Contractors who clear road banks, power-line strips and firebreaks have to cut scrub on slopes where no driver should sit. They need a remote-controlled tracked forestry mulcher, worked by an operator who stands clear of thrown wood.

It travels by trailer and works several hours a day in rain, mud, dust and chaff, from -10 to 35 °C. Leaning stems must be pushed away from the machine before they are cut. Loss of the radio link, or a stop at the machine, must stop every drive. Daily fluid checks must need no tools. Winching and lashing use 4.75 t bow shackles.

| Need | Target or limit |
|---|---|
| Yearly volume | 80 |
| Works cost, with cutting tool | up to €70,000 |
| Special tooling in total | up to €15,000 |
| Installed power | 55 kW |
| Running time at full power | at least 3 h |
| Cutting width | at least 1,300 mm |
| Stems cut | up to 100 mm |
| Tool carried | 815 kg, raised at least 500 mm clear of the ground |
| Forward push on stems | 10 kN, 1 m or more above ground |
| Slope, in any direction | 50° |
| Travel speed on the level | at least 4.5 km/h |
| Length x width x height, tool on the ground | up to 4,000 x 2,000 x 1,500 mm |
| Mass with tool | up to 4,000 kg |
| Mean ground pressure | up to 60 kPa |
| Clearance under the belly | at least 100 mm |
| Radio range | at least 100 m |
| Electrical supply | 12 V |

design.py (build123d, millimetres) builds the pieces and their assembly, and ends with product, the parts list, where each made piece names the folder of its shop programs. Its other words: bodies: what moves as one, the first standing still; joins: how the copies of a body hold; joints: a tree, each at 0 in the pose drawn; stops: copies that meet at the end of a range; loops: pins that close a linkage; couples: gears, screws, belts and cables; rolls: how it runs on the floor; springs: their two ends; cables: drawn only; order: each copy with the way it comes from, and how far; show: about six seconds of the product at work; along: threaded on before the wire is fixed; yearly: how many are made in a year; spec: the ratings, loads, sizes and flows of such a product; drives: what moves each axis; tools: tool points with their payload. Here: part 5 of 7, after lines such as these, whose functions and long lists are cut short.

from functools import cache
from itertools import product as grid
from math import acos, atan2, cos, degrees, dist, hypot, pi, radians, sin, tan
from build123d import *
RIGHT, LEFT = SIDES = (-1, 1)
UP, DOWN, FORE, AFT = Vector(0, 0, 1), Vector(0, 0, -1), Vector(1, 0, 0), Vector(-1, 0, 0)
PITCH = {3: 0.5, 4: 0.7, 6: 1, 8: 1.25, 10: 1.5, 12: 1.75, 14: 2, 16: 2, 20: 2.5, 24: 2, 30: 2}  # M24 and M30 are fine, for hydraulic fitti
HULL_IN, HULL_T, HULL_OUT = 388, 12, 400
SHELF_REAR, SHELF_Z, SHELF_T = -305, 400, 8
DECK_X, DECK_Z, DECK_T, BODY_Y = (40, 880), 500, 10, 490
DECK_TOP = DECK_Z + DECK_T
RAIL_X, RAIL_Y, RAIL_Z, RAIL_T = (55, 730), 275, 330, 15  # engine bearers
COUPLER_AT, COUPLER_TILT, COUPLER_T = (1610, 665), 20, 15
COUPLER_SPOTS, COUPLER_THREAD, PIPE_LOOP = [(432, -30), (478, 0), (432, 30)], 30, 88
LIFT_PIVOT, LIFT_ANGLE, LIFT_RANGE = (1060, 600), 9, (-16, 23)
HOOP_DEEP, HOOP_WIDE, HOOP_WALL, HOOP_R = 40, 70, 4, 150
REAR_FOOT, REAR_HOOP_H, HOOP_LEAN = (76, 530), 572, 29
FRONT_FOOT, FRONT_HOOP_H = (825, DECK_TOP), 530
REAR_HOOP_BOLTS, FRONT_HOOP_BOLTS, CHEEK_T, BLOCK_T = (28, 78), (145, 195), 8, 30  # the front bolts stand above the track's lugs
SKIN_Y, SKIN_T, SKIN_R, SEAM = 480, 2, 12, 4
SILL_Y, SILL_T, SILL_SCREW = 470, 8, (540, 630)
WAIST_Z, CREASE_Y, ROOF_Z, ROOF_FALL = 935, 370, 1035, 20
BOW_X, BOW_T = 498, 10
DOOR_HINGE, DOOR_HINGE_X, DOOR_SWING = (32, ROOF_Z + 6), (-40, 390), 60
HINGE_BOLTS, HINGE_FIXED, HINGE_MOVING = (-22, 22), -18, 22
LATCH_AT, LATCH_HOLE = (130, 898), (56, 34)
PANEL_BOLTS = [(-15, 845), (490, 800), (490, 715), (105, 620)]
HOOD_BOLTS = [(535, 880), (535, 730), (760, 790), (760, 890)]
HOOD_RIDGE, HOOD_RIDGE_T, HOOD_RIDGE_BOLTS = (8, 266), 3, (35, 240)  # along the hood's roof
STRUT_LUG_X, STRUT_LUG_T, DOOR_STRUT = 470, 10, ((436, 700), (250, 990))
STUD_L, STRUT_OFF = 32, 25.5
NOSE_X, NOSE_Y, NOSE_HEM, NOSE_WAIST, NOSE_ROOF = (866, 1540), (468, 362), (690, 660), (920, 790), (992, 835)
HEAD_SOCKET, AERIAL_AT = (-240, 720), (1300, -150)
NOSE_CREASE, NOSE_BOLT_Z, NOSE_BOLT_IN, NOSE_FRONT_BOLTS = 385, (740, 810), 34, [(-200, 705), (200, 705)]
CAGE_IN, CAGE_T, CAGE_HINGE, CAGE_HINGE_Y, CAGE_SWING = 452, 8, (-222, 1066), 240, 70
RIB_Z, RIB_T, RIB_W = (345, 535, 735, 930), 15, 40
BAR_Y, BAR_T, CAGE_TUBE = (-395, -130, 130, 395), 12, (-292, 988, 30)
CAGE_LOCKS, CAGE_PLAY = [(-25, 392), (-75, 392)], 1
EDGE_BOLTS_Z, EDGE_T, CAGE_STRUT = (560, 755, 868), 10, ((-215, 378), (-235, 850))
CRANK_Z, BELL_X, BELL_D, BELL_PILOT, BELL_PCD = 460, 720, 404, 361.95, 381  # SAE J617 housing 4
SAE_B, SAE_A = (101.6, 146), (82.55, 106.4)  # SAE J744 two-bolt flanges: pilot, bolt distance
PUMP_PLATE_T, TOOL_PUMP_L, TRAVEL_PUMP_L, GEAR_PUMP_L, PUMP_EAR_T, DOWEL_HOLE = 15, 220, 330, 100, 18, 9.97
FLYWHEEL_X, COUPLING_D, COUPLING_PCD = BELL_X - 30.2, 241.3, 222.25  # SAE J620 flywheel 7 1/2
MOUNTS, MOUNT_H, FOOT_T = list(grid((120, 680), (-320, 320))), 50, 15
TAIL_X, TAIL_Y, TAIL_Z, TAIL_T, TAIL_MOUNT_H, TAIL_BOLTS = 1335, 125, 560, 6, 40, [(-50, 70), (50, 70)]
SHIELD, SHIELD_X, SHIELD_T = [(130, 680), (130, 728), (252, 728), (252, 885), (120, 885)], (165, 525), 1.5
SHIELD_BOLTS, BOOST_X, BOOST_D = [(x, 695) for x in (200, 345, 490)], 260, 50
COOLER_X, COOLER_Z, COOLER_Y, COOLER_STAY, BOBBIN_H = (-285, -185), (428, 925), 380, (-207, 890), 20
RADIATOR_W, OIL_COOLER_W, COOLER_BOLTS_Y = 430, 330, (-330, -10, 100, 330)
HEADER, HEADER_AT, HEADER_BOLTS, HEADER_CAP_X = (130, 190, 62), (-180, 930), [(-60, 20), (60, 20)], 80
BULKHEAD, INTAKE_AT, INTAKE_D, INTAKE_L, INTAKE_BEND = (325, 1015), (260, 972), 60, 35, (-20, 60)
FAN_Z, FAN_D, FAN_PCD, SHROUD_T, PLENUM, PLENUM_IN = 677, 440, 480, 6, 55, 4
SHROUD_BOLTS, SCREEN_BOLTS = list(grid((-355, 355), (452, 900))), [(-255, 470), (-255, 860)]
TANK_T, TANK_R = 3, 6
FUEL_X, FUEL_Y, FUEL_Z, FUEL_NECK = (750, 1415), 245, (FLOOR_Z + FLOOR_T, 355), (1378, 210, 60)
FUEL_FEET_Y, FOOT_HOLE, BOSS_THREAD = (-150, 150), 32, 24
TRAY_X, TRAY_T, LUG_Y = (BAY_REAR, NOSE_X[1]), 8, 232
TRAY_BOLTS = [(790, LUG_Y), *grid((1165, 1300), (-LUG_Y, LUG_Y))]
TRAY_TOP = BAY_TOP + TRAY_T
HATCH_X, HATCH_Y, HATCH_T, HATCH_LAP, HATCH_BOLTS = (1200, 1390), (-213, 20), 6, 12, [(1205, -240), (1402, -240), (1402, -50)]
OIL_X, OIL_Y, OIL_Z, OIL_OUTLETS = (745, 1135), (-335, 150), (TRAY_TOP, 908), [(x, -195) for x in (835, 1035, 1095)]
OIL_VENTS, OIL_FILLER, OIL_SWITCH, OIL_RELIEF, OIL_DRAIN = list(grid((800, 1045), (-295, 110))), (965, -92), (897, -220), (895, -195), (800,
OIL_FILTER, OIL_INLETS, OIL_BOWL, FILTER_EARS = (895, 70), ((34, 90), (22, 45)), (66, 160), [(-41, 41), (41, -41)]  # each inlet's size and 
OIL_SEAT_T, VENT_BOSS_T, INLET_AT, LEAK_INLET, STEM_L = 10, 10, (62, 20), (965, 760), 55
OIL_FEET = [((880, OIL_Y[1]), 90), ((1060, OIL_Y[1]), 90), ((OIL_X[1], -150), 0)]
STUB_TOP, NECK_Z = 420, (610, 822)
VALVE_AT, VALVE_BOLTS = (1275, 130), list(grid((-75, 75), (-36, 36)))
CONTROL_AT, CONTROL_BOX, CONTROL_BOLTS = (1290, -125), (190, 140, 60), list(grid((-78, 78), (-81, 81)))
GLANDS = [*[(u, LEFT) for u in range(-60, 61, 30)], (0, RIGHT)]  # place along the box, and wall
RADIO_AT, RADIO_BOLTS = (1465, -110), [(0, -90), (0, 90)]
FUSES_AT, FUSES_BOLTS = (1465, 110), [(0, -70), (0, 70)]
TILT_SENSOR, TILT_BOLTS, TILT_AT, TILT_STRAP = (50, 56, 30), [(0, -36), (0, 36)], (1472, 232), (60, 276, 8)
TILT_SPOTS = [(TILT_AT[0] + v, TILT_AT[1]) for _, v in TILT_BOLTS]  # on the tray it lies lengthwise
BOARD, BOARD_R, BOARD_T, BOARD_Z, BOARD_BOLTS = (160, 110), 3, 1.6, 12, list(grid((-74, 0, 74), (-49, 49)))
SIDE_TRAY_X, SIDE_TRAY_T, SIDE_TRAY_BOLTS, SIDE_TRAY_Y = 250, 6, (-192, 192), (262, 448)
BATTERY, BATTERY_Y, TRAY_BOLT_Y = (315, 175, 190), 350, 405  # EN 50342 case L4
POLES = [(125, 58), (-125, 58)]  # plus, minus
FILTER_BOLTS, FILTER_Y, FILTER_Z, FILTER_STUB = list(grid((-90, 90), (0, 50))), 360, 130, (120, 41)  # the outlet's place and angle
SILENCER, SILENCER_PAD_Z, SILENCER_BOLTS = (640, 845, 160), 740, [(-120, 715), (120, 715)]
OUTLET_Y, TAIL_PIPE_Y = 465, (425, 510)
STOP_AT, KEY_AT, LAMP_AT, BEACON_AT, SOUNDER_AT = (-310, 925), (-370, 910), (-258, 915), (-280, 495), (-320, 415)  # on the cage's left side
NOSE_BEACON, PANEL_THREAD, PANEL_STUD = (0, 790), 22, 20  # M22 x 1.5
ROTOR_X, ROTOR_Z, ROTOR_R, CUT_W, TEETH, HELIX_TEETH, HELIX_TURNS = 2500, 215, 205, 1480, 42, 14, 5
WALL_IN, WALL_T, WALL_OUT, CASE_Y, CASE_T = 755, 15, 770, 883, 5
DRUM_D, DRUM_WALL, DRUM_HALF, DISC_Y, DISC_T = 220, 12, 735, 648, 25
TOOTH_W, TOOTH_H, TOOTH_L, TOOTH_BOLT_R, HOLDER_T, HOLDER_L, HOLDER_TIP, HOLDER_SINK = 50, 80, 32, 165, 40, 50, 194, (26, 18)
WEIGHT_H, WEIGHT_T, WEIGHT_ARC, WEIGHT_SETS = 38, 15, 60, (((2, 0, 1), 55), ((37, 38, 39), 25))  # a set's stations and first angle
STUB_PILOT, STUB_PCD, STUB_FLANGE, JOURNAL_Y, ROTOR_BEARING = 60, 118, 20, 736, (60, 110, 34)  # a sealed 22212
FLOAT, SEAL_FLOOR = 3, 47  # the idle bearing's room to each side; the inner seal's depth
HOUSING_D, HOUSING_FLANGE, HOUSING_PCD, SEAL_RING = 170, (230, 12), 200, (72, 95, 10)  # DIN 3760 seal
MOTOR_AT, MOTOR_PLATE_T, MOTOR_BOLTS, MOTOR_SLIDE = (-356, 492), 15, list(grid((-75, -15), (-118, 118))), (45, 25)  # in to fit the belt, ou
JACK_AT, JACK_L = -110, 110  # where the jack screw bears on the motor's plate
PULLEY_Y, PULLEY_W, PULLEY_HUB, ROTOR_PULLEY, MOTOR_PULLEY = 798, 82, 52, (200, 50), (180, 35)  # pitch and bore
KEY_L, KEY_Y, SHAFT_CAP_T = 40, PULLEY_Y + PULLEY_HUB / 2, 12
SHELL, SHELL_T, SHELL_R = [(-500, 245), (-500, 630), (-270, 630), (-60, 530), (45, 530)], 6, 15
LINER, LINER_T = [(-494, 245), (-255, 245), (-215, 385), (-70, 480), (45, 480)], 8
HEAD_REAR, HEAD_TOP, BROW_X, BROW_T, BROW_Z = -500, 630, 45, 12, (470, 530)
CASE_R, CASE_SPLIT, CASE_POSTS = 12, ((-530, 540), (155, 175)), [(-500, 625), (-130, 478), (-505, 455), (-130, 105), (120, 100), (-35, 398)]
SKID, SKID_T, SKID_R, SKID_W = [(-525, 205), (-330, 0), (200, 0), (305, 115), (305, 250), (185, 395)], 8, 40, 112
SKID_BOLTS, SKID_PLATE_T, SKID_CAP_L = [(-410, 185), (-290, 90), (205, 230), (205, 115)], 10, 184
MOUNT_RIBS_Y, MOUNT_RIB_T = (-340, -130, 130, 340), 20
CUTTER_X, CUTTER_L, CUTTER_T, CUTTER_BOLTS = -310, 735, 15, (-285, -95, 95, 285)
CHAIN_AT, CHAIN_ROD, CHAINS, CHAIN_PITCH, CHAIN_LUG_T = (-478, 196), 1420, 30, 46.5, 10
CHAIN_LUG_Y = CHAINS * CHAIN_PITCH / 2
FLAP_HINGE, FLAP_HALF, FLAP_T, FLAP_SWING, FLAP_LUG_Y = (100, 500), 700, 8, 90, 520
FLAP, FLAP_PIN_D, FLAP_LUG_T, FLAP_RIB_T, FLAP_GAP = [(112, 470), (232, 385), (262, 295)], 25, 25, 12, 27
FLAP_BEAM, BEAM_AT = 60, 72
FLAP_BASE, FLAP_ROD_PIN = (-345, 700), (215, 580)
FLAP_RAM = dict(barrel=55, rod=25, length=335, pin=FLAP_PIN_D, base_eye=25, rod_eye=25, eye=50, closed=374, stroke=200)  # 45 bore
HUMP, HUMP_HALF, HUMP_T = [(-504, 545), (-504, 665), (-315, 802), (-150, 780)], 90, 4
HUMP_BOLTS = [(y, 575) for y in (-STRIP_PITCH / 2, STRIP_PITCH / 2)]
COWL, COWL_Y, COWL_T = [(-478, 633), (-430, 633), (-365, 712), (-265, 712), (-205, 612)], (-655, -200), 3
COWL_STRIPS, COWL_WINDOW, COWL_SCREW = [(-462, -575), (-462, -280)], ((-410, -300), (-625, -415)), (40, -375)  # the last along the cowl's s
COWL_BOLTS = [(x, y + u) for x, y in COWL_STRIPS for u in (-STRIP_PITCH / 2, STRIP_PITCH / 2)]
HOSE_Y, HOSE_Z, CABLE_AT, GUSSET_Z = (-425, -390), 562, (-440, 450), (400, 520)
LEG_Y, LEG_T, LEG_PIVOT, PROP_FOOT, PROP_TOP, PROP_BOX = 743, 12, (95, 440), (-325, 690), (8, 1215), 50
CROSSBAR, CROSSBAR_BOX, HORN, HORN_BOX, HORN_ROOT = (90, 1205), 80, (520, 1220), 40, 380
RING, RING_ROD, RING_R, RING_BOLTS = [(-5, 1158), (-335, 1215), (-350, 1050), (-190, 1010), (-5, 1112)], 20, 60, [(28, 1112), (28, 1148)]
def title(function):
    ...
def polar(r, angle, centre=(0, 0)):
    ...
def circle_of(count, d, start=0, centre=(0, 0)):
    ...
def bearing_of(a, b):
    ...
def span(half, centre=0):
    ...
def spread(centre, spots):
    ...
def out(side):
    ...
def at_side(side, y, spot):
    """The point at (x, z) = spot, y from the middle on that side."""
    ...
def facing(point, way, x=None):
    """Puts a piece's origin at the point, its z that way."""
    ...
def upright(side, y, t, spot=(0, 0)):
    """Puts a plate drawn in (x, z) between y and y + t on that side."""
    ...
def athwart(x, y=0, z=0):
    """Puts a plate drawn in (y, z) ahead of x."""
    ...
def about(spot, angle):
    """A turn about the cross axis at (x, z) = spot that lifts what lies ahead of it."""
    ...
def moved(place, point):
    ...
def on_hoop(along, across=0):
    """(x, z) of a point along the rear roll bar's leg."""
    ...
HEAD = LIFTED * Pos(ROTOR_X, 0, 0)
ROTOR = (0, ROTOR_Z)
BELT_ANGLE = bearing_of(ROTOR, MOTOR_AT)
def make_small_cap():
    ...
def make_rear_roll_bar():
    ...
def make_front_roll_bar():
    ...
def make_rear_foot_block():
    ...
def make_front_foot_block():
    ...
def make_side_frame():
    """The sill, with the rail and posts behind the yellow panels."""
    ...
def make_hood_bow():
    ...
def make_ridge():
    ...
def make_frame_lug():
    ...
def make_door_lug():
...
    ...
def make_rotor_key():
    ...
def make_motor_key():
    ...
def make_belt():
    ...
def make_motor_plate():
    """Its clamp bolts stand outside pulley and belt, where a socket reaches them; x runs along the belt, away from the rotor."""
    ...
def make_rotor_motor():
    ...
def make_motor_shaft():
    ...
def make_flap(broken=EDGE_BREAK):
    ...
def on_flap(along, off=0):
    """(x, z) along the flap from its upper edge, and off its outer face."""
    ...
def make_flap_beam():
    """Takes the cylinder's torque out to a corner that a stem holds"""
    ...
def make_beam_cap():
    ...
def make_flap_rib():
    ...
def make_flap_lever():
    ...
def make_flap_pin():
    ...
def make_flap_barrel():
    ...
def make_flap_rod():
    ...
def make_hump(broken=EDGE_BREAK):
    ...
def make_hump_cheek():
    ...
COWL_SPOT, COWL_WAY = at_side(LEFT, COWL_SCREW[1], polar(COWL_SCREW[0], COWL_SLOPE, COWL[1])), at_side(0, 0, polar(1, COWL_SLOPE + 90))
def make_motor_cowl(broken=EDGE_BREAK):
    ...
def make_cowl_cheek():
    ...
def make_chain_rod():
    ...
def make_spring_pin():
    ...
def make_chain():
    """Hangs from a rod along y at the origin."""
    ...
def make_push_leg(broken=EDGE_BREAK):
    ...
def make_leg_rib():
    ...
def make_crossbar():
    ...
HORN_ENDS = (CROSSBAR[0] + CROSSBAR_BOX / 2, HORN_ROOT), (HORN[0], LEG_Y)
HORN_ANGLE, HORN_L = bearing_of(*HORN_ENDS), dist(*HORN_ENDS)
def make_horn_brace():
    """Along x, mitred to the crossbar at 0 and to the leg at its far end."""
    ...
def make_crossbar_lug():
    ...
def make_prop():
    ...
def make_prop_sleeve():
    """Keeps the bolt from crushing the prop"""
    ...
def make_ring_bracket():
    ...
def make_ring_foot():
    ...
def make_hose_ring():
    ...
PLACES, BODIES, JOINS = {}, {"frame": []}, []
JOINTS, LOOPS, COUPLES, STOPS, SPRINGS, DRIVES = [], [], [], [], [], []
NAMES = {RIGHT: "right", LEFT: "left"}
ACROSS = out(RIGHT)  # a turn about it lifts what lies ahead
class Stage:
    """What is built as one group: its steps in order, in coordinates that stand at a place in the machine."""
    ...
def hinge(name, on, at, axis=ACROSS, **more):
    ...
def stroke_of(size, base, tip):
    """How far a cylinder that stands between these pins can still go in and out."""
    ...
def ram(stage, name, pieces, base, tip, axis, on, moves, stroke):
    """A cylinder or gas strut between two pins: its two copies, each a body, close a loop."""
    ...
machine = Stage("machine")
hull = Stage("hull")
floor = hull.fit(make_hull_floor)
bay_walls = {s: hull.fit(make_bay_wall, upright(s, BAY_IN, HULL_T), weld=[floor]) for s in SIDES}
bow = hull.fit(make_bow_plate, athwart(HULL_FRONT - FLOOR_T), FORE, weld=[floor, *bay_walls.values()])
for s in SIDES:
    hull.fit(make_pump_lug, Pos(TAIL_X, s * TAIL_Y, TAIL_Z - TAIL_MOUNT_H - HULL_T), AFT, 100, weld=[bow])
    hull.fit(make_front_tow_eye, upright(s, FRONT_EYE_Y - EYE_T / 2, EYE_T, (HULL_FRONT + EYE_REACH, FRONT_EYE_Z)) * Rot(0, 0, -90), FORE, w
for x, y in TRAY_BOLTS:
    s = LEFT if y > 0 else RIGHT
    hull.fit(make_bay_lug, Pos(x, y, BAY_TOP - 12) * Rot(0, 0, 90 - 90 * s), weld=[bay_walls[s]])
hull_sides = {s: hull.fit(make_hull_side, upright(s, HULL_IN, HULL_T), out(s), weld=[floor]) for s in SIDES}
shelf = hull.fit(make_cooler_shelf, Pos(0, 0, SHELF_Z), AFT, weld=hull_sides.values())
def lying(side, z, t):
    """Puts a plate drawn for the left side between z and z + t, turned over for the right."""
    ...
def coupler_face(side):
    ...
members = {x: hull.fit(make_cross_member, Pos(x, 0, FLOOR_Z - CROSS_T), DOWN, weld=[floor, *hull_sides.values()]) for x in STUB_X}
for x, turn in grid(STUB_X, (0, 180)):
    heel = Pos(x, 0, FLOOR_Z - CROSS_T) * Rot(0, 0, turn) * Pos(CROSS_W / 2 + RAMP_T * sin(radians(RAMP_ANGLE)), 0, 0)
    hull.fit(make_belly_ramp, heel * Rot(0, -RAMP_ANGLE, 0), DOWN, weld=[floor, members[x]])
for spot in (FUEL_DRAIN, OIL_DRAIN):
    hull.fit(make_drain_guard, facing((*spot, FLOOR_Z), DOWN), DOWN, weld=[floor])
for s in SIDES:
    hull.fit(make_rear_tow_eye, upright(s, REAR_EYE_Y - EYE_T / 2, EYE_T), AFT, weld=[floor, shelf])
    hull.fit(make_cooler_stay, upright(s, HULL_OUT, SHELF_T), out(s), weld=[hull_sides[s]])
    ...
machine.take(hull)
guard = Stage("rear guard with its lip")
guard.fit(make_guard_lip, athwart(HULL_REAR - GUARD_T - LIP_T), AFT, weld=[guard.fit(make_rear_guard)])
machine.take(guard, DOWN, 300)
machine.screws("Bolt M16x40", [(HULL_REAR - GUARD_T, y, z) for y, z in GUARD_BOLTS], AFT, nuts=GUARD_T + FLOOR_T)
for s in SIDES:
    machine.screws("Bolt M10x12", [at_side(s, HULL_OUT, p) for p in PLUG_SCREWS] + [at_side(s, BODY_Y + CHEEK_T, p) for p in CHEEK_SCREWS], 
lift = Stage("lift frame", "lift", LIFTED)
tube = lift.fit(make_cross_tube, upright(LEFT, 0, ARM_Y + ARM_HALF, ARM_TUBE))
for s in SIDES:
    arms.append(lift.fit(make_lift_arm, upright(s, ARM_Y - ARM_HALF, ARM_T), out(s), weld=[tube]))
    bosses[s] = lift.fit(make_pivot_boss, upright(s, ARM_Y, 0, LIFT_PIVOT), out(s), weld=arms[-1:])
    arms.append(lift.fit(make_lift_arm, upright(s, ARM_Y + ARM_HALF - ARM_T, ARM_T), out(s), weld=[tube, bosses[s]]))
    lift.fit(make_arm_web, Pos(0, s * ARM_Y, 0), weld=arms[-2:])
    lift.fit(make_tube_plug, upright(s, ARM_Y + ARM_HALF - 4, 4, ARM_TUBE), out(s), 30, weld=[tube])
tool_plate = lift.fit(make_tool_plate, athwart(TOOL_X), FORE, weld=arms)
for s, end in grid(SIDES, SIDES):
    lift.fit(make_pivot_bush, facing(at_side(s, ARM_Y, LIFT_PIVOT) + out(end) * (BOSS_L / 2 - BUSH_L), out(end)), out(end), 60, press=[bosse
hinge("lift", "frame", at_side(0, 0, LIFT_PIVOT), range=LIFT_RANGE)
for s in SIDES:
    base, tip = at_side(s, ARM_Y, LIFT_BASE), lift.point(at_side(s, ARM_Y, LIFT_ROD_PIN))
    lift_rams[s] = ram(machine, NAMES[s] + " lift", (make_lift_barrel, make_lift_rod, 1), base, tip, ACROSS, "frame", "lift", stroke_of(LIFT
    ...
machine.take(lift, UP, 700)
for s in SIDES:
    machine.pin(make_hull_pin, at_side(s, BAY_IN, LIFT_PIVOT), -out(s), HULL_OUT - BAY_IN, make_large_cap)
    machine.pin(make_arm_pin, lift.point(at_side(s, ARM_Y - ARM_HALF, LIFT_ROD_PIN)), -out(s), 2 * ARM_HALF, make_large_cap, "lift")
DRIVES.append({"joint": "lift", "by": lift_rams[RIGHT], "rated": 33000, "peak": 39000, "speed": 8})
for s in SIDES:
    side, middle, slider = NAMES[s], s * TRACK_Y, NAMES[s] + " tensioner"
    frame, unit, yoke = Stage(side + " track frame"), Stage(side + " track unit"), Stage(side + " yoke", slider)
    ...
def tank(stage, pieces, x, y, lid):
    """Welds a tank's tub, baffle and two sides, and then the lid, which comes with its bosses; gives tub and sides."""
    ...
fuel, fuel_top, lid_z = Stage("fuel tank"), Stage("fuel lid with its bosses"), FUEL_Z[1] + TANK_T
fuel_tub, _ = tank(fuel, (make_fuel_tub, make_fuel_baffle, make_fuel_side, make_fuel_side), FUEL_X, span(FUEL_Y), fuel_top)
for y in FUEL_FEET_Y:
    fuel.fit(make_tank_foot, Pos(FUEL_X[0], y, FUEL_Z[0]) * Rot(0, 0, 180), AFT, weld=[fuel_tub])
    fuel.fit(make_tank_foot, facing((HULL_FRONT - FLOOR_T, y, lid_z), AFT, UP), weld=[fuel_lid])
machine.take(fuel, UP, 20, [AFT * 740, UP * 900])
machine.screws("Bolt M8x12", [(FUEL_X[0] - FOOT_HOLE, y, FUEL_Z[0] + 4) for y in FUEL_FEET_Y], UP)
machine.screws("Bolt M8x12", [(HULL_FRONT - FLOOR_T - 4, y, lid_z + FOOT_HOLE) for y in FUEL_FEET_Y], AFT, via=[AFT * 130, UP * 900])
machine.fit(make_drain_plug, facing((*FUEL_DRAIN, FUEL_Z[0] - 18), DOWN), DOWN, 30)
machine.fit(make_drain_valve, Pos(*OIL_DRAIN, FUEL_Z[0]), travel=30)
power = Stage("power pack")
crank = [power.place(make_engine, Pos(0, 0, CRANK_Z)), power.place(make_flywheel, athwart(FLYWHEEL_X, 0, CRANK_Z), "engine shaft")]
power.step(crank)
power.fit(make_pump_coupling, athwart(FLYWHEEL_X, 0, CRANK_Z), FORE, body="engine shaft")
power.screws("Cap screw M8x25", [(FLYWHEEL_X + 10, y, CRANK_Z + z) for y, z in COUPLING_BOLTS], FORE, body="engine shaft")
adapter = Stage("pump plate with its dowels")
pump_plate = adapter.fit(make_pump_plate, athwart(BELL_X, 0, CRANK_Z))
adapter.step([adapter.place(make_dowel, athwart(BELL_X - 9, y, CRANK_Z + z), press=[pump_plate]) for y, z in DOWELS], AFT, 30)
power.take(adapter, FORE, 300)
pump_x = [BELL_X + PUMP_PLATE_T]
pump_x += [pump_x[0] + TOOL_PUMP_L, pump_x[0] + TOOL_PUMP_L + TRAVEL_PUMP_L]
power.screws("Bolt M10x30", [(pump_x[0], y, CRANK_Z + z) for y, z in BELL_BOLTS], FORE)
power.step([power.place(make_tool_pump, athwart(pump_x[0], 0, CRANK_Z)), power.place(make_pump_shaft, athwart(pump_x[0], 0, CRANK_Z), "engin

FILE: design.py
for x, piece, flange, bolt in zip(pump_x, (None, make_travel_pump, make_gear_pump), (SAE_B, SAE_B, SAE_A), ("Bolt M12x35", "Bolt M12x35", "Bolt M10x35")):
    if piece:
        power.fit(piece, athwart(x, 0, CRANK_Z), FORE)
    power.screws(bolt, [(x + PUMP_EAR_T, y, CRANK_Z) for y, _ in ears(flange)], FORE)
power.fit(make_tail_bracket, way=UP)
power.screws("Bolt M10x25", [(pump_x[2] + TAIL_T, y, CRANK_Z + z) for y, z in TAIL_BOLTS], FORE)
power.fit(make_heat_shield, way=out(LEFT))
power.screws("Bolt M8x16", [at_side(LEFT, SHIELD[0][0] + SHIELD_T, p) for p in SHIELD_BOLTS], out(LEFT))
silencer = power.fit(make_silencer, Pos(SILENCER[0], 0, SILENCER[1]))
power.screws("Bolt M10x20", [(SILENCER_FACE + 6, y, z) for y, z in SILENCER_BOLTS], FORE)
machine.step([machine.place(make_engine_mount, Pos(x, y, RAIL_Z + RAIL_T)) for x, y in MOUNTS], UP, 100)
machine.step([machine.place(make_tail_mount, Pos(TAIL_X, y, TAIL_Z - TAIL_MOUNT_H)) for y in span(TAIL_Y)], UP, 100)
machine.take(power, UP, 900)
machine.screws("Bolt M10x20", [(TAIL_X, y, TAIL_Z + TAIL_T) for y in span(TAIL_Y)], UP)
machine.screws("Bolt M12x30", [(x, y, CRANK_Z + FOOT_Z + FOOT_T) for x, y in MOUNTS], UP)
hinge("engine shaft", "frame", (FLYWHEEL_X, 0, CRANK_Z), FORE)
DRIVES.append({"joint": "engine shaft", "by": crank, "rated": 210, "peak": 300, "speed": 15000})

# Coolers and fan: the pack stands on four rubber bobbins, and two more hold its top
coolers, cooler_x, fan_x = Stage("cooling pack"), sum(COOLER_X) / 2, COOLER_X[1] + PLENUM + SHROUD_T
for piece in (make_radiator, make_oil_cooler):
    coolers.fit(piece, Pos(cooler_x, 0, COOLER_Z[0]))
plenum = Stage("plenum")
fan_plate = plenum.fit(make_fan_plate, athwart(COOLER_X[1] + PLENUM))
for turn in (0, 180):
    plenum.fit(make_plenum_rim, Pos(COOLER_X[1] + PLENUM / 2, 0, sum(COOLER_Z) / 2) * Rot(0, 0, 90) * Rot(0, turn, 0), AFT, weld=[fan_plate])
for spot in SHROUD_BOLTS:
    plenum.fit(make_plenum_post, athwart(COOLER_X[1], *spot), AFT, weld=[fan_plate])
intake_stub = plenum.fit(make_intake_stub, athwart(fan_x, *INTAKE_AT), FORE, weld=[fan_plate])
coolers.take(plenum, FORE, 300)
coolers.screws("Bolt M8x80", [(fan_x, y, z) for y, z in SHROUD_BOLTS], FORE)
fan = [coolers.place(make_fan_motor, athwart(fan_x, 0, FAN_Z)), coolers.place(make_fan_impeller, athwart(fan_x, 0, FAN_Z), "fan")]
coolers.step(fan, FORE, 100)
coolers.screws("Bolt M6x10", [(fan_x + 4, y, z) for y, z in circle_of(4, FAN_PCD, 45, (0, FAN_Z))], FORE)
header_at = Vector(fan_x, *HEADER_AT)
coolers.fit(make_header_tank, Pos(header_at), FORE, 200)
coolers.screws("Bolt M8x16", [(fan_x - SHROUD_T, *p) for p in spread(HEADER_AT, HEADER_BOLTS)], AFT)
coolers.fit(make_pressure_cap, Pos(header_at + Vector(HEADER_CAP_X, 0, HEADER[2] + 2)), travel=40)
sieve = Stage("screen with its mesh")
screen = sieve.fit(make_radiator_screen)
sieve.fit(make_chaff_mesh, athwart(SHELF_REAR + SKIN_T), FORE, weld=[screen])
coolers.take(sieve, AFT, 300)
for s in SIDES:
    coolers.screws("Bolt M8x16", [at_side(s, COOLER_Y + SKIN_T, p) for p in SCREEN_BOLTS], out(s))
    coolers.fit(make_cooler_bobbin, facing(at_side(s, COOLER_Y, COOLER_STAY), out(s)), out(s), 30)
coolers.step([coolers.place(make_cooler_bobbin, facing((cooler_x, y, COOLER_Z[0]), DOWN)) for y in COOLER_BOLTS_Y], DOWN, 30)
machine.take(coolers, UP, 700)
machine.screws("Bolt M8x16", [(cooler_x, y, SHELF_Z) for y in COOLER_BOLTS_Y], DOWN)
for s in SIDES:
    machine.screws("Bolt M8x16", [at_side(s, HULL_OUT + SHELF_T, COOLER_STAY)], out(s))
hinge("fan", "frame", (fan_x, 0, FAN_Z), FORE)
DRIVES.append({"joint": "fan", "by": fan, "rated": 12, "peak": 22, "speed": 15000})

# Air filter on the left deck beside the turbocharger's inlet, drawing outside air from the top of the cage, upstream of the coolers; battery on the right, the engine's cold side
tray_top = DECK_TOP + SIDE_TRAY_T
intake = Stage("air filter on its tray")
intake.fit(make_filter_tray, Pos(SIDE_TRAY_X, 0, DECK_TOP))
air_filter = intake.fit(make_air_filter, Pos(SIDE_TRAY_X, FILTER_Y, tray_top) * Rot(0, 0, 180))
intake.screws("Bolt M8x16", [(SIDE_TRAY_X + u, FILTER_Y - v, DECK_TOP) for u, v in FILTER_BOLTS], DOWN)
intake.fit(make_intake_hose, facing((0, *INTAKE_AT), (0, INTAKE_AT[0] - FILTER_Y, INTAKE_AT[1] - tray_top - FILTER_Z)), AFT, 40, clamp=[air_filter, intake_stub])
machine.take(intake, FORE, 35, [UP * 700])
machine.screws("Bolt M10x16", [(SIDE_TRAY_X + u, TRAY_BOLT_Y, tray_top) for u in SIDE_TRAY_BOLTS], UP)
machine.fit(make_battery_tray, Pos(SIDE_TRAY_X, 0, DECK_TOP) * Rot(0, 0, 180))
battery = machine.fit(make_battery, Pos(SIDE_TRAY_X, -BATTERY_Y, tray_top))
plus, minus = (Vector(SIDE_TRAY_X + u, v - BATTERY_Y, tray_top + BATTERY[2]) for u, v in POLES)
for piece, pole in ((make_pole_fuse, plus), (make_pole_switch, minus)):
    machine.fit(piece, Pos(pole), travel=40, clamp=[battery])
machine.fit(make_battery_strap, Pos(SIDE_TRAY_X, -TRAY_BOLT_Y, tray_top))
machine.screws("Bolt M10x20", [(SIDE_TRAY_X + u, -TRAY_BOLT_Y, tray_top + 3) for u in SIDE_TRAY_BOLTS], UP)

# Tray over the pumps: fuel filler, oil tank, valves and electrics
filler = Stage("tray with the fuel filler")
neck = filler.fit(make_fuel_neck, Pos(*FUEL_NECK[:2], NECK_Z[0]))
filler.fit(make_tray, weld=[neck])
filler.fit(make_filler_collar, Pos(*FUEL_NECK[:2], NECK_Z[1]), weld=[neck])
machine.take(filler, UP, 300)
machine.screws("Bolt M10x20", [(*p, TRAY_TOP) for p in TRAY_BOLTS], UP)

machine.fit(make_fuel_cap, Pos(*FUEL_NECK[:2], NECK_Z[1] + 20), travel=60)
machine.fit(make_head_socket, athwart(TRAY_X[1], *HEAD_SOCKET), FORE, 30)
# The oil tank holds 36 L in 42. Its breathers draw 34 above the cold oil and 26 above the warm; on any slope up to 55 degrees one of the four is in air, and all outlets are under oil
oil, oil_top, oil_top_z = Stage("oil tank"), Stage("oil lid with its bosses"), OIL_Z[1] + TANK_T
oil_lid = oil_top.fit(make_oil_lid, Pos(0, 0, OIL_Z[1]))
for piece, spot in ((make_filler_collar, OIL_FILLER), (make_filter_seat, OIL_FILTER), *[(make_vent_boss, p) for p in OIL_VENTS]):
    oil_top.fit(piece, Pos(*spot, oil_top_z), weld=[oil_lid])
oil_tub, oil_sides = tank(oil, (make_oil_tub, make_oil_baffle, make_oil_side, make_oil_return_side), OIL_X, OIL_Y, oil_top)
ports = [(make_oil_switch, oil_lid, (*OIL_SWITCH, oil_top_z), UP), (make_case_relief, oil_tub, (*OIL_RELIEF, OIL_Z[0]), DOWN),
         *[(make_suction_stem, oil_tub, (*p, OIL_Z[0]), DOWN) for p in (*OIL_OUTLETS, OIL_DRAIN)], (make_leak_stem, oil_sides[1], at_side(LEFT, OIL_Y[1], LEAK_INLET), out(LEFT))]
for _, wall, point, way in ports:
    oil.fit(make_tank_boss, facing(point, way), way, weld=[wall])
for spot, turn in OIL_FEET:
    oil.fit(make_tank_foot, Pos(*spot, TRAY_TOP) * Rot(0, 0, turn), DOWN, weld=[oil_sides[1] if turn else oil_tub])
for piece, _, point, way in ports:
    oil.fit(piece, facing(Vector(point) + way * 18, way), way, 150)
oil.step([oil.place(make_oil_breather, Pos(*spot, oil_top_z + VENT_BOSS_T)) for spot in OIL_VENTS], UP, 60)
filter_at = Vector(*OIL_FILTER, oil_top_z + OIL_SEAT_T)
oil.fit(make_oil_filter, Pos(filter_at), travel=180)
oil.screws("Bolt M8x16", [filter_at + Vector(*p, 8) for p in FILTER_EARS], UP)
oil.fit(make_oil_cap, Pos(*OIL_FILLER, oil_top_z + 20), travel=140)
machine.take(oil, UP, 400)
machine.screws("Bolt M8x12", [(*polar(FOOT_HOLE, turn, spot), TRAY_TOP + 4) for spot, turn in OIL_FEET], UP)
machine.fit(make_valve_block, Pos(*VALVE_AT, TRAY_TOP))
machine.screws("Cap screw M8x20", [(*p, TRAY_TOP + 10) for p in spread(VALVE_AT, VALVE_BOLTS)], UP)
# The suction hoses are clamped on their stems through the right bay wall's window and the open hatch
machine.fit(make_bay_hatch, Pos(0, 0, TRAY_TOP))
machine.screws("Bolt M8x12", [(*p, TRAY_TOP + HATCH_T) for p in HATCH_BOLTS], UP)
control = Stage("controller", at=Pos(*CONTROL_AT, TRAY_TOP + HATCH_T))
control.fit(make_control_box)
control.fit(make_controller_board, Pos(0, 0, BOARD_Z), travel=80)
control.screws("Cap screw M3x8", [(*p, BOARD_Z + BOARD_T) for p in BOARD_BOLTS], UP)
for u, s in GLANDS:
    control.fit(make_gland, facing((u, s * CONTROL_BOX[1] / 2, GLAND_Z), out(s)), out(s), 30)
control.fit(make_control_lid, Pos(0, 0, CONTROL_BOX[2]))
control.screws("Cap screw M4x12", [(*p, CONTROL_BOX[2] + 4) for p in LID_BOLTS], UP)
machine.take(control, UP, 300)
machine.fit(make_radio_receiver, Pos(*RADIO_AT, TRAY_TOP))
machine.fit(make_fuse_box, Pos(*FUSES_AT, TRAY_TOP))
machine.fit(make_tilt_sensor, Pos(*TILT_AT, TRAY_TOP) * Rot(0, 0, 90))
machine.screws("Cap screw M6x12", [control.point((*p, 4)) for p in CONTROL_BOLTS] + [(*p, TRAY_TOP + 4) for p in spread(RADIO_AT, RADIO_BOLTS) + spread(FUSES_AT, FUSES_BOLTS) + TILT_SPOTS], UP)
coupler_way = Vector(cos(radians(COUPLER_TILT)), 0, sin(radians(COUPLER_TILT)))
for s, kinds in ((RIGHT, [make_reduced_coupling] * 3), (LEFT, [make_hose_coupling] * 2 + [make_drain_coupling])):
    machine.step([machine.place(piece, coupler_face(s) * Pos(*p, COUPLER_T)) for piece, p in zip(kinds, COUPLER_SPOTS)], coupler_way, 45)

# Canopy: both roll bars, welded to the side frames and the ridge
canopy = Stage("canopy")
rear_hoop = canopy.fit(make_rear_roll_bar, about(REAR_FOOT, HOOP_LEAN) * Pos(at_side(0, 0, REAR_FOOT)) * Rot(0, 0, 90))
side_frames = {s: canopy.fit(make_side_frame, upright(s, SILL_Y, SILL_T), out(s), weld=[rear_hoop]) for s in SIDES}
front_hoop = canopy.fit(make_front_roll_bar, Pos(at_side(0, 0, FRONT_FOOT)) * Rot(0, 0, 90), FORE, weld=side_frames.values())
hood_bow = canopy.fit(make_hood_bow, athwart(BOW_X), weld=side_frames.values())
canopy.fit(make_ridge, weld=[rear_hoop, hood_bow])
for s in SIDES:
    for piece, bar, spot, lean in ((make_rear_foot_block, rear_hoop, REAR_FOOT, HOOP_LEAN), (make_front_foot_block, front_hoop, FRONT_FOOT, 0)):
        canopy.fit(piece, upright(s, BODY_Y - HOOP_WALL - BLOCK_T, BLOCK_T, spot) * Rot(0, 0, lean), at_side(0, 0, polar(1, lean - 90)), 230, weld=[bar])
    canopy.fit(make_frame_lug, athwart(STRUT_LUG_X, s * DOOR_STRUT[0][0], DOOR_STRUT[0][1]) * Rot(0, 0, -90 * s), -out(s), 100, weld=[side_frames[s]])
    for end in SIDES:
        canopy.fit(make_hinge_lug, upright(s, CAGE_HINGE_Y - 5 + end * (BAR_T / 2 + CAGE_PLAY + 5), 10), weld=[rear_hoop])
    for z in NOSE_BOLT_Z:
        plane = nose_side(s)
        tab = canopy.fit(make_nose_tab, facing(on_nose(s, 0, z) - plane.z_dir * SKIN_T, plane.z_dir, plane.x_dir), FORE, weld=[front_hoop])
        canopy.fit(make_weld_nut, facing(on_nose(s, NOSE_BOLT_IN, z) - plane.z_dir * (SKIN_T + 4), -plane.z_dir, UP), -plane.z_dir, 30, weld=[tab])

# Doors. Gas pressure lifts a door or the cage, and the strut's lock holds it right open; holds_by names the strut for both
for s, piece in zip(SIDES, (make_right_door, make_left_door)):
    name = NAMES[s] + " door"
    door = Stage(name + " with its latch", name)
    skin = door.fit(piece)
    door.fit(make_door_lug, athwart(STRUT_LUG_X, s * DOOR_STRUT[1][0], DOOR_STRUT[1][1]), DOWN, weld=[skin])
    latch_at = facing(at_side(s, SKIN_Y, LATCH_AT), out(s), FORE * -s)
    latch = [door.place(make_latch_cup, latch_at, snap=[skin]), door.place(make_latch_handle, latch_at, NAMES[s] + " latch")]
    door.step(latch, out(s), 40)
    base, tip = (Vector(STRUT_LUG_X, s * y, z) for y, z in DOOR_STRUT)
    for stage, point, body in ((canopy, base, "frame"), (door, tip, name)):
        stage.fit(make_strut_stud, facing(point, AFT), AFT, 40, body)
    canopy.take(door, out(s), 3, [UP * 300])
    canopy.fit(make_latch_tongue, latch_at * Pos(0, 0, -LATCH_BACK - TONGUE_T), -out(s), 30, NAMES[s] + " latch")
    canopy.screws("Button screw M6x10", [at_side(s, SKIN_Y - LATCH_BACK - TONGUE_T, LATCH_AT)], -out(s), body=NAMES[s] + " latch")
    for x in DOOR_HINGE_X:
        knuckle = Pos(x, s * DOOR_HINGE[0], DOOR_HINGE[1]) * Rot(0, 0, 90 - 90 * s)
        canopy.step([canopy.place(make_hinge_fixed, knuckle), canopy.place(make_hinge_leaf, knuckle, name)], UP, 50)
        canopy.screws("Button screw M6x12", [(x + u, s * (DOOR_HINGE[0] + HINGE_FIXED), ROOF_Z + 3) for u in HINGE_BOLTS], UP)
        canopy.screws("Button screw M6x12", [(x + u, s * (DOOR_HINGE[0] + HINGE_MOVING), ROOF_Z + 3) for u in HINGE_BOLTS], UP, nuts=3 + SKIN_T, body=name)
    strut = ram(canopy, name + " strut", (make_door_strut_tube, make_door_strut_rod, -1), base + AFT * STRUT_OFF, tip + AFT * STRUT_OFF, FORE, "frame", name, [0, 220])
    canopy.step(strut, AFT, 40)
    for point, body in ((base, "frame"), (tip, name)):
        canopy.screws("Button screw M8x40", [point + AFT * STUD_L], AFT, body=body)
    hinge(name, "frame", (0, s * DOOR_HINGE[0], DOOR_HINGE[1]), FORE * s, range=[0, DOOR_SWING], after={NAMES[s] + " latch": 90}, holds_by=strut)
    hinge(NAMES[s] + " latch", name, at_side(s, SKIN_Y, LATCH_AT), out(s), range=[0, 90], holds_by=latch)
    STOPS.append({"joint": name, "at": 0, "between": [skin, side_frames[s]]})
machine.take(canopy, UP, 700)
for s in SIDES:
    feet = [on_hoop(u) for u in REAR_HOOP_BOLTS] + [(FRONT_FOOT[0], FRONT_FOOT[1] + u) for u in FRONT_HOOP_BOLTS]
    machine.screws("Bolt M12x30", [at_side(s, BODY_Y + CHEEK_T, p) for p in feet], out(s))
hood = Stage("front hood with its ridge")
hood.fit(make_front_hood)
hood.fit(make_hood_ridge, Location(HOOD_ROOF))
hood.screws("Button screw M6x12", [p + HOOD_ROOF.z_dir * HOOD_RIDGE_T for p in HOOD_RIDGE_SPOTS], HOOD_ROOF.z_dir, nuts=HOOD_RIDGE_T + SKIN_T)
machine.take(hood, UP, 400)
machine.fit(make_tail_pipe, facing((SILENCER[0], TAIL_PIPE_Y[0], SILENCER[1]), out(LEFT)), out(LEFT), 100, clamp=[silencer])
for s in SIDES:
    machine.fit(make_side_panel, upright(s, SKIN_Y - SKIN_T, SKIN_T), out(s), 8, via=[Vector(40, 0, 70), out(s) * 100])
    machine.screws("Button screw M8x12", [at_side(s, SKIN_Y, p) for p in PANEL_BOLTS + HOOD_BOLTS] + [at_side(s, SILL_Y + SILL_T, SILL_SCREW)], out(s))
nose = Stage("nose with its aerial")
nose.fit(make_nose)
nose.fit(make_nose_front, athwart(NOSE_X[1]), FORE, weld=["Nose-1"])
aerial_at, aerial_way = on_roof(*AERIAL_AT)
nose.fit(make_aerial, facing(aerial_at, aerial_way), aerial_way, 40)
nose.fit(make_aerial_nut, facing(aerial_at - aerial_way * SKIN_T, -aerial_way), -aerial_way, 40)
nose.panel(make_beacon, (NOSE_X[1] + SKIN_T, *NOSE_BEACON), FORE, SKIN_T)
machine.take(nose, FORE, 5, [UP * 400])
machine.screws("Button screw M8x12", [(NOSE_X[1] + SKIN_T, *p) for p in NOSE_FRONT_BOLTS], FORE)
for s in SIDES:
    low, high = (on_nose(s, NOSE_BOLT_IN, z) for z in NOSE_BOLT_Z)
    machine.screws("Button screw M8x16", [low], nose_side(s).z_dir)
    machine.fit(make_nose_knob, facing(high, nose_side(s).z_dir), nose_side(s).z_dir, 25)

# Rear cage. Shut, its struts act on a lever of 22: their 31 N m are less than the cage's 52, so it lies shut while it is bolted
cage = Stage("rear cage", "cage")
ribs = [cage.fit(make_cage_rib, Pos(cage_back(RIB_Z[0] + RIB_T / 2), 0, RIB_Z[0]))]
bars = [cage.fit(make_cage_bar, Pos(cage_back(0, y) - cage_back(0), y + BAR_T / 2, 0) * upright(RIGHT, 0, 0), weld=ribs) for y in BAR_Y]
ribs += [cage.fit(make_cage_rib, Pos(cage_back(z + RIB_T / 2), 0, z), AFT, weld=bars) for z in RIB_Z[1:]]
rafters = [cage.fit(make_hinge_rafter if s else make_middle_rafter, upright(s or RIGHT, abs(s) * CAGE_HINGE_Y - BAR_T / 2, BAR_T), weld=ribs[-1:]) for s in (RIGHT, 0, LEFT)]
cross = cage.fit(make_cage_tube, upright(LEFT, 0, CAGE_IN, CAGE_TUBE), ACROSS, 1000, weld=rafters)
for s, piece in zip(SIDES, (make_cage_side, make_left_cage_side)):
    cage.fit(piece, upright(s, CAGE_IN, CAGE_T), out(s), weld=[*ribs, cross])
cage.fit(make_stop_button, facing(at_side(LEFT, CAGE_IN + CAGE_T, STOP_AT), out(LEFT), UP), out(LEFT), 40)
cage.fit(make_stop_contacts, facing(at_side(LEFT, CAGE_IN, STOP_AT), out(RIGHT), UP), out(RIGHT), 20)
for piece, spot in ((make_key_switch, KEY_AT), (make_link_lamp, LAMP_AT), (make_beacon, BEACON_AT)):
    cage.panel(piece, at_side(LEFT, CAGE_IN + CAGE_T, spot), out(LEFT), CAGE_T)
cage.fit(make_warning_horn, facing(at_side(LEFT, CAGE_IN, SOUNDER_AT), out(RIGHT)), FORE, 200)
cage.screws("Bolt M8x16", [at_side(LEFT, CAGE_IN + CAGE_T, SOUNDER_AT)], out(LEFT))
for s in SIDES:
    edge = cage.fit(make_cage_edge, upright(s, CAGE_IN + CAGE_T, EDGE_T), out(s))
    cage.screws("Bolt M10x20", [at_side(s, CAGE_IN + CAGE_T + EDGE_T, p) for p in edge_bolts()], out(s))
STOPS.append({"joint": "cage", "at": 0, "between": [edge, rear_hoop]})
for s in SIDES:
    base, tip = at_side(s, HULL_OUT, CAGE_STRUT[0]), at_side(s, CAGE_IN, CAGE_STRUT[1])
    cage.fit(make_strut_stud, facing(tip, -out(s)), -out(s), 40)
    strut = ram(cage, NAMES[s] + " cage strut", (make_cage_strut_tube, make_cage_strut_rod, -1), base + out(s) * STRUT_OFF, tip - out(s) * STRUT_OFF, ACROSS, "frame", "cage", [0, 190])
    cage.step(strut, -out(s), 40)
    cage.screws("Button screw M8x40", [tip - out(s) * STUD_L], -out(s))
    cage.fit(make_strut_stud, facing(base, out(s)), -out(s), 40, "frame")
machine.take(cage, AFT, 500)
for s in SIDES:
    machine.screws("Button screw M8x40", [at_side(s, HULL_OUT + STUD_L, CAGE_STRUT[0])], out(s))
    machine.screws("Bolt M12x55", [at_side(s, CAGE_HINGE_Y + BAR_T / 2 + CAGE_PLAY + 10, CAGE_HINGE)], out(s), nuts=BAR_T + 2 * CAGE_PLAY + 20)
unlocked = {}
for s, k in grid(SIDES, (0, 1)):
    name, point = f"{NAMES[s]} cage lock {k + 1}", at_side(s, CAGE_IN + CAGE_T, CAGE_LOCKS[k])
    machine.screws("Bolt M12x25", [point], out(s), body=name, via=[AFT * 600])
    unlocked[name] = 15 * 360
    JOINTS.append({"name": name, "type": "screw", "on": "frame", "moves": name, "at": point, "axis": out(s), "pitch": PITCH[12], "range": [0, unlocked[name]], "comes_out": True})
hinge("cage", "frame", at_side(0, 0, CAGE_HINGE), out(LEFT), range=[0, CAGE_SWING], after=unlocked, holds_by=strut)

# Head housing
head, housing = Stage("head", "lift", HEAD), Stage("head housing", "lift", HEAD)
liner = housing.fit(make_head_liner)
housing.fit(make_cutter_bar, Pos(0, 0, LINER[0][1] + LINER_T), weld=[liner])
slope = bearing_of(*LINER[2:4])
housing.fit(make_breaker_bar, Pos(at_side(0, 0, polar(80, slope, LINER[2]))) * Rot(0, 90 - slope, 0), DOWN, weld=[liner])
housing.step([housing.place(make_chain_hanger if k % CHAINS else make_chain_lug, upright(RIGHT, k * CHAIN_PITCH - CHAIN_LUG_Y - CHAIN_LUG_T / 2, 0, CHAIN_AT) * Rot(0, 0, 180), weld=[liner])
              for k in range(CHAINS + 1)], DOWN, 100)
roof = Stage("shell with its nut strips", "lift", HEAD)
shell = roof.fit(make_head_shell)
roof.fit(make_nut_strip, athwart(HEAD_REAR + SHELL_T, 0, HUMP_BOLTS[0][1]), FORE, 30, weld=[shell])
for spot in COWL_STRIPS:
    roof.fit(make_nut_strip, facing((*spot, HEAD_TOP - SHELL_T), DOWN, out(LEFT)), DOWN, 25, weld=[shell])
housing.take(roof, AFT, 700)
JOINS.append([shell, liner, "weld"])
brow = housing.fit(make_brow, athwart(BROW_X), FORE, weld=[liner, shell])
walls = {}
for s in SIDES:
    walls[s] = housing.fit(make_head_wall, upright(s, WALL_IN, WALL_T), out(s), weld=[liner, shell, brow])
    housing.fit(make_wrap_ring, upright(s, WALL_IN - WALL_T, WALL_T, ROTOR), DOWN, weld=[walls[s]])
    for y in (LEG_Y, LEG_Y - PROP_BOX - LEG_T):
        housing.fit(make_prop_lug, upright(s, y, LEG_T, PROP_FOOT), weld=[shell])
    housing.fit(make_frame_rest, Pos(0, s * 640, 0), weld=[shell])
    housing.fit(make_flap_lug, upright(s, FLAP_LUG_Y - FLAP_LUG_T / 2, FLAP_LUG_T, FLAP_HINGE) * Rot(0, 0, -90), FORE, weld=[brow])
    housing.fit(make_ram_lug, upright(s, FLAP_GAP / 2, FLAP_RIB_T, FLAP_BASE), weld=[shell])
    for spot in CASE_POSTS:
        housing.fit(make_case_post, facing(at_side(s, WALL_OUT, spot), out(s)), out(s), weld=[walls[s]])
    for piece in (make_upper_case_rim, make_lower_case_rim):
        housing.fit(piece, Pos(0, s * (WALL_OUT + CASE_Y) / 2, 0), out(s), weld=[walls[s]])
housing.fit(make_flap_lug, upright(RIGHT, -FLAP_LUG_T / 2, 0, FLAP_HINGE) * Rot(0, 0, -90), FORE, weld=[brow])
belt_way = Vector(cos(radians(BELT_ANGLE)), 0, sin(radians(BELT_ANGLE)))
housing.fit(make_jack_block, facing(at_side(RIGHT, WALL_OUT, on_belt(JACK_AT - MOTOR_SLIDE[0] - 17.5)), ACROSS, belt_way), ACROSS, weld=[walls[RIGHT]])
hooks = [housing.fit(make_hook_rib, upright(RIGHT, y - MOUNT_RIB_T / 2, 0), AFT, weld=[shell]) for y in MOUNT_RIBS_Y]
housing.fit(make_head_plate, athwart(HEAD_PLATE_X), DOWN, 500, weld=hooks)
for (s, hook), z in grid(zip(SIDES, (hooks[-1], hooks[0])), GUSSET_Z):
    housing.fit(make_mount_gusset, lying(s, z, 10), UP if z == GUSSET_Z[1] else DOWN, weld=[shell, hook])
head.take(housing)
head.screws(f"Bolt M12x{JACK_L}", [at_side(RIGHT, WALL_OUT + 12, on_belt(JACK_AT - JACK_L))], -belt_way)
head.fit(make_gland, Pos(*CABLE_AT, HEAD_TOP), travel=30)
for s in SIDES:
    head.fit(make_counter_cutter, Pos(CUTTER_X, s * (CUTTER_L / 2 + 2), LINER[0][1] - CUTTER_T), DOWN)

head.screws("Bolt M12x40", [(*p, LINER[0][1] - CUTTER_T) for p in cutter_bolts()], DOWN)

# Rotor: three helices of 14 holders. Each is in static balance, and as they stand 120 degrees apart their couples cancel.
# The teeth come down at the front, throw into the ground and the chains, and carry the wood up against the counter cutters.
rotor = Stage("rotor drum", "rotor", HEAD * facing(at_side(0, 0, ROTOR), out(LEFT)))
drum = rotor.fit(make_drum, Pos(0, 0, -DRUM_HALF))
for end in SIDES:
    rotor.fit(make_drum_disc, facing(UP * end * DISC_Y, UP * end), UP * end, weld=[drum])
stations = [Pos(0, 0, (k - (TEETH - 1) / 2) * (CUT_W - 4 - TOOTH_W) / (TEETH - 1)) * Rot(0, 0, k * 360 * HELIX_TURNS / HELIX_TEETH + k // HELIX_TEETH * 120) for k in range(TEETH)]
for at in stations:
    rotor.fit(make_tooth_holder, at * Pos(0, 0, -HOLDER_T / 2), moved(at, (1, -0.6, 0)) - at.position, 120, weld=[drum])
for at in stations:
    ahead = moved(at, out(LEFT)) - at.position
    rotor.fit(make_tooth, at * facing((TOOTH_BOLT_R, 0, 0), out(LEFT)), ahead, 40)
    rotor.screws("Cap screw M16x55", [moved(at, (TOOTH_BOLT_R, HOLDER_SINK[1] - TOOTH_L - HOLDER_L, 0))], -ahead, locked=True)
head.take(rotor, Vector(1, 0, -1).normalized(), 600)
hinge("rotor", "lift", head.point(at_side(0, 0, ROTOR)), out(LEFT))
for s, piece in zip(SIDES, (make_drive_stub, make_idle_stub)):
    def on_axis(y):
        return facing(at_side(s, y, ROTOR), out(s))

    shaft = head.fit(piece, on_axis(STUB_Y), out(s), 250, "rotor")
    head.screws("Cap screw M16x45", [at_side(s, STUB_Y + STUB_FLANGE, p) for p in circle_of(6, STUB_PCD, 0, ROTOR)], out(s), body="rotor", locked=True)
    seat = head.fit(make_bearing_housing, on_axis(WALL_OUT), out(s), 200)
    head.fit(make_rotor_seal, on_axis(WALL_OUT - SEAL_FLOOR), out(s), 200, press=[seat])
    if s == RIGHT:
        head.fit(make_locating_ring, on_axis(JOURNAL_Y - FLOAT), out(s), 200)
    head.step([head.place(make_rotor_bearing_inner, on_axis(JOURNAL_Y), "rotor", press=[shaft]), head.place(make_rotor_bearing_outer, on_axis(JOURNAL_Y))], out(s), 200)
    if s == RIGHT:
        head.fit(make_locating_ring, on_axis(JOURNAL_Y + ROTOR_BEARING[2]), out(s), 200)
    head.fit(make_seal_sleeve, on_axis(JOURNAL_Y + ROTOR_BEARING[2]), out(s), 200, "rotor")
    lid, cap_y = Stage(NAMES[s] + " bearing cap", "lift", HEAD), WALL_OUT + HOUSING_FLANGE[1]
    seal_seat = lid.fit(make_bearing_cap, on_axis(cap_y))
    lid.fit(make_rotor_seal, on_axis(cap_y + 3 - SEAL_RING[2]), -out(s), 40, press=[seal_seat])
    head.take(lid, out(s), 200)
    head.screws("Bolt M12x30", [at_side(s, cap_y + 6, p) for p in circle_of(6, HOUSING_PCD, 0, ROTOR)], out(s))

# Motor, pulleys and belt
motor, on_motor = Stage("motor on its plate", "lift", HEAD), facing(at_side(RIGHT, WALL_OUT, MOTOR_AT), ACROSS, belt_way)
motor.fit(make_motor_plate, on_motor)
rotor_drive = [motor.place(make_rotor_motor, on_motor), motor.place(make_motor_shaft, on_motor, "rotor motor")]
motor.step(rotor_drive, -ACROSS, 120)
motor.screws("Bolt M12x35", [moved(on_motor, (*p, -PUMP_EAR_T)) for p in ears(SAE_B)], -ACROSS)
head.take(motor, ACROSS, 400)
head.screws("Bolt M12x30", [moved(on_motor, (*p, MOTOR_PLATE_T)) for p in MOTOR_BOLTS], ACROSS)
# The head's tilt sensor, in the left case, which has no belt
on_strap = facing(at_side(LEFT, WALL_OUT, on_belt(MOTOR_BOLTS[2][0])), out(LEFT), belt_way)
head.fit(make_sensor_strap, on_strap, out(LEFT), 200)
head.screws("Bolt M12x25", [moved(on_strap, (0, v, TILT_STRAP[2])) for _, v in MOTOR_BOLTS[2:]], out(LEFT))
head.fit(make_tilt_sensor, on_strap * Pos(0, 0, TILT_STRAP[2]), out(LEFT), 200)
head.screws("Cap screw M6x12", [moved(on_strap, (*p, TILT_STRAP[2] + 4)) for p in TILT_BOLTS], out(LEFT))
hinge("rotor motor", "lift", head.point(at_side(0, 0, MOTOR_AT)), out(LEFT))
pulleys = []
for body, key_piece, piece, spot, way in (("rotor motor", make_motor_key, make_motor_pulley, MOTOR_AT, belt_way), ("rotor", make_rotor_key, make_rotor_pulley, ROTOR, FORE)):
    head.step([head.place(key_piece, facing(at_side(RIGHT, KEY_Y, spot), ACROSS, way), body)], way, 30)
    pulleys.append(head.fit(piece, facing(at_side(RIGHT, PULLEY_Y, spot), ACROSS, way), ACROSS, 150, body))
for body, s, y, spot in (("rotor motor", RIGHT, PULLEY_Y + PULLEY_HUB, MOTOR_AT), ("rotor", RIGHT, PULLEY_Y + PULLEY_HUB, ROTOR), ("rotor", LEFT, PULLEY_Y, ROTOR)):
    head.fit(make_shaft_cap, facing(at_side(s, y, spot), out(s)), out(s), 120, body)
    head.screws("Bolt M12x35", [at_side(s, y + SHAFT_CAP_T, spot)], out(s), body=body, locked=True)
belt = head.place(make_belt, upright(RIGHT, PULLEY_Y, 0))
head.step([belt], in_place="wound")  # an endless belt is laid on with the motor slid in: its 1440 inside then pass over the 1431 round both rims
COUPLES.append({"follows": "rotor motor", "drive": "rotor", "between": pulleys, "belt": belt})
# 45 cc at 250 bar (300 peak), 90% efficient, through the belt's 1.11 to 1; 110 L/min give 2200 rpm and 47 m/s at the teeth
DRIVES.append({"joint": "rotor", "by": rotor_drive, "rated": 180, "peak": 215, "speed": 13200})

# The rotor is balanced last, with its teeth, stubs and pulley, in its own bearings: three weights at each end are moved round the drum until it runs
# within G16, and welded there, earthed at the drum. Spread evenly they cancel; on one side they give 450 kg mm, where a bore 1 off centre asks 350.
for (places, turn), k in grid(WEIGHT_SETS, range(3)):
    at = facing(at_side(0, 0, ROTOR), out(LEFT)) * Pos(stations[places[k]].position) * Rot(0, 0, turn + 120 * k)
    outward = moved(at, FORE) - at.position
    onward = outward if outward.Z < 0.6 and outward.X > 0 else FORE if outward.Z > 0.6 else DOWN
    head.fit(make_balance_weight, at * Pos(0, 0, -WEIGHT_T / 2), outward, 20, "rotor", [onward * 500], weld=[drum])

# Chain curtain: it hangs plumb
chain_rod = head.fit(make_chain_rod, upright(RIGHT, 0, 0, CHAIN_AT), ACROSS, CHAIN_ROD + 100)
chains = [head.place(make_chain, Pos(at_side(LEFT, (k - (CHAINS - 1) / 2) * CHAIN_PITCH, CHAIN_AT)) * Rot(0, LIFT_ANGLE, 0), linked=[chain_rod]) for k in range(CHAINS)]
head.step(chains, in_place="threaded")
for s in SIDES:
    head.fit(make_spring_pin, athwart(CHAIN_AT[0] - 16, s * CHAIN_LUG_Y, CHAIN_AT[1]), AFT, 36, press=[chain_rod])

# Skids and case covers
for s in SIDES:
    skid = Stage(NAMES[s] + " skid", "lift", HEAD)
    runner = skid.fit(make_skid_runner, Pos(0, s * (WALL_OUT + SKID_W / 2), 0))
    plate = skid.fit(make_skid_plate, upright(s, WALL_OUT, SKID_PLATE_T), -out(s), weld=[runner])
    ramp = bearing_of(*SKID[:2])
    for spot, normal in ((polar(SKID_T, ramp + 90, polar(165, ramp, SKID[0])), ramp + 90), ((-235, SKID_T), 90)):
        skid.fit(make_skid_gusset, facing(at_side(s, WALL_OUT + SKID_PLATE_T, spot), out(s).cross(at_side(0, 0, polar(1, normal))), out(s)), out(s), weld=[runner, plate])
    skid.fit(make_skid_cap, lying(s, SKID_HEEL[1], SKID_T), UP, weld=[runner, plate])
    head.take(skid, out(s), 200)
    head.screws("Bolt M14x25", [at_side(s, WALL_OUT + SKID_PLATE_T, p) for p in SKID_BOLTS], out(s))
    head.fit(make_case_cover, upright(s, CASE_Y, CASE_T), out(s))
    head.screws("Button screw M10x20", [at_side(s, CASE_Y + CASE_T, p) for p in CASE_POSTS], out(s))

# Push frame
push = Stage("push frame", "lift", HEAD)
crossbar = push.fit(make_crossbar, upright(RIGHT, 0, 0, CROSSBAR))
push.fit(make_ring_bracket, upright(RIGHT, -LEG_T / 2, 0), AFT, weld=[crossbar])
for s in SIDES:
    leg = push.fit(make_push_leg, upright(s, LEG_Y, LEG_T), out(s), weld=[crossbar])
    push.fit(make_leg_rib, facing(at_side(s, LEG_Y, (CROSSBAR[0] + 8 + LEG_T / 2 * s, CROSSBAR[1] - CROSSBAR_BOX / 2 - 570)), AFT * s, -out(s)), AFT, weld=[leg, crossbar])
    push.fit(make_horn_brace, Pos(HORN_ENDS[0][0], s * HORN_ROOT, HORN[1]) * Rot(90 - 90 * s, 0, 0) * Rot(0, 0, HORN_ANGLE), weld=[leg, crossbar])
    push.fit(make_crossbar_lug, upright(s, LEG_Y - PROP_BOX - LEG_T, LEG_T, PROP_TOP) * Rot(0, 0, 90), AFT, weld=[crossbar])
head.take(push, UP, 500)
prop_way = at_side(0, 0, polar(1, bearing_of(PROP_FOOT, PROP_TOP)))
for s in SIDES:
    head.screws("Bolt M20x55", [at_side(s, WALL_OUT, LEG_PIVOT)], out(s), nuts=WALL_T + LEG_T)
    prop = Stage(NAMES[s] + " prop", "lift", HEAD)
    box = prop.fit(make_prop, facing(at_side(s, LEG_Y - PROP_BOX / 2, PROP_FOOT), prop_way, out(LEFT).cross(prop_way)))
    for spot, way in ((PROP_FOOT, -prop_way), (PROP_TOP, prop_way)):
        prop.fit(make_prop_sleeve, facing(at_side(s, LEG_Y - 5, spot), -out(s)), way, 60, weld=[box])
    head.take(prop, prop_way.cross(out(LEFT)), 200)
    head.screws("Bolt M16x110", [at_side(s, WALL_OUT, PROP_FOOT)], out(s), nuts=WALL_T + 2 * LEG_T + PROP_BOX)
    head.screws("Bolt M16x100", [at_side(s, WALL_IN, PROP_TOP)], out(s), nuts=2 * LEG_T + PROP_BOX)

# Flap
flap = Stage("flap with its ribs", "flap", HEAD)
blade = flap.fit(make_flap)
beam_at = upright(RIGHT, 0, 0, on_flap(BEAM_AT + FLAP_BEAM / 2, FLAP_BEAM / 2)) * Rot(0, 0, bearing_of(*FLAP[:2]))
beam = flap.fit(make_flap_beam, beam_at, weld=[blade])
for s in SIDES:
    flap.fit(make_beam_cap, beam_at * Pos(0, 0, -s * (FLAP_HALF - 2) - 2), out(s), weld=[beam])
    flap.fit(make_flap_lever, upright(s, FLAP_GAP / 2, FLAP_RIB_T), weld=[blade, beam])
    for y in (FLAP_LUG_Y - FLAP_GAP / 2 - FLAP_RIB_T, FLAP_LUG_Y + FLAP_GAP / 2):
        flap.fit(make_flap_rib, upright(s, y, FLAP_RIB_T), weld=[blade, beam])
head.take(flap, FORE, 400)
flap_grip = FLAP_GAP + 2 * FLAP_RIB_T
for s, y in ((RIGHT, 0), (RIGHT, FLAP_LUG_Y), (LEFT, FLAP_LUG_Y)):
    head.pin(make_flap_pin, at_side(s, y + flap_grip / 2, FLAP_HINGE), out(s), flap_grip, make_small_cap, "flap", [(UP + FORE) * 250])
hinge("flap", "lift", head.point(at_side(0, 0, FLAP_HINGE)), range=[0, FLAP_SWING])
base, tip = at_side(0, 0, FLAP_BASE), at_side(0, 0, FLAP_ROD_PIN)
flap_ram = ram(head, "flap", (make_flap_barrel, make_flap_rod, 1), base, tip, out(LEFT), "lift", "flap", stroke_of(FLAP_RAM, base, tip))
head.step(flap_ram, UP, 200)
for spot, body in ((FLAP_BASE, "lift"), (FLAP_ROD_PIN, "flap")):
    head.pin(make_flap_pin, at_side(RIGHT, flap_grip / 2, spot), ACROSS, flap_grip, make_small_cap, body)
# The rod side of a 45 bore at 120 bar (150 peak) on a lever of 0.1 m
DRIVES.append({"joint": "flap", "by": flap_ram, "rated": 1370, "peak": 1710, "speed": 35})


def cover(roof, cheek, ys, t):
    """Welds two cheeks into a bent cover."""
    stage = Stage(title(roof).lower() + " with its cheeks", "lift", HEAD)
    skin = stage.fit(roof)
    for s, y in zip(SIDES, (ys[0] + t, ys[1])):
        stage.fit(cheek, upright(RIGHT, -y, 0), out(s), weld=[skin])
    return stage


head.take(cover(make_hump, make_hump_cheek, span(HUMP_HALF), HUMP_T), UP, 300)
head.screws("Bolt M8x20", [(HEAD_REAR - HUMP_T, *p) for p in HUMP_BOLTS], AFT)
cowl = cover(make_motor_cowl, make_cowl_cheek, COWL_Y, COWL_T)
cowl.screws("Bolt M8x16", [COWL_SPOT], COWL_WAY, nuts=COWL_T)
head.take(cowl, UP, 300)
head.screws("Bolt M8x20", [(*p, HEAD_TOP + COWL_T) for p in COWL_BOLTS], UP)
guide = Stage("hose guide", "lift", HEAD)
foot = guide.fit(make_ring_foot, upright(RIGHT, LEG_T / 2, 6))
guide.fit(make_hose_ring, Pos(0, -LEG_T / 2 - 6 - RING_ROD / 2, 0), ACROSS, weld=[foot])
head.take(guide, ACROSS, 100)
head.screws("Bolt M10x20", [at_side(RIGHT, LEG_T / 2 + 6, p) for p in RING_BOLTS], ACROSS)

machine.take(head, head.way(UP), 60, [head.way(FORE) * 1200])
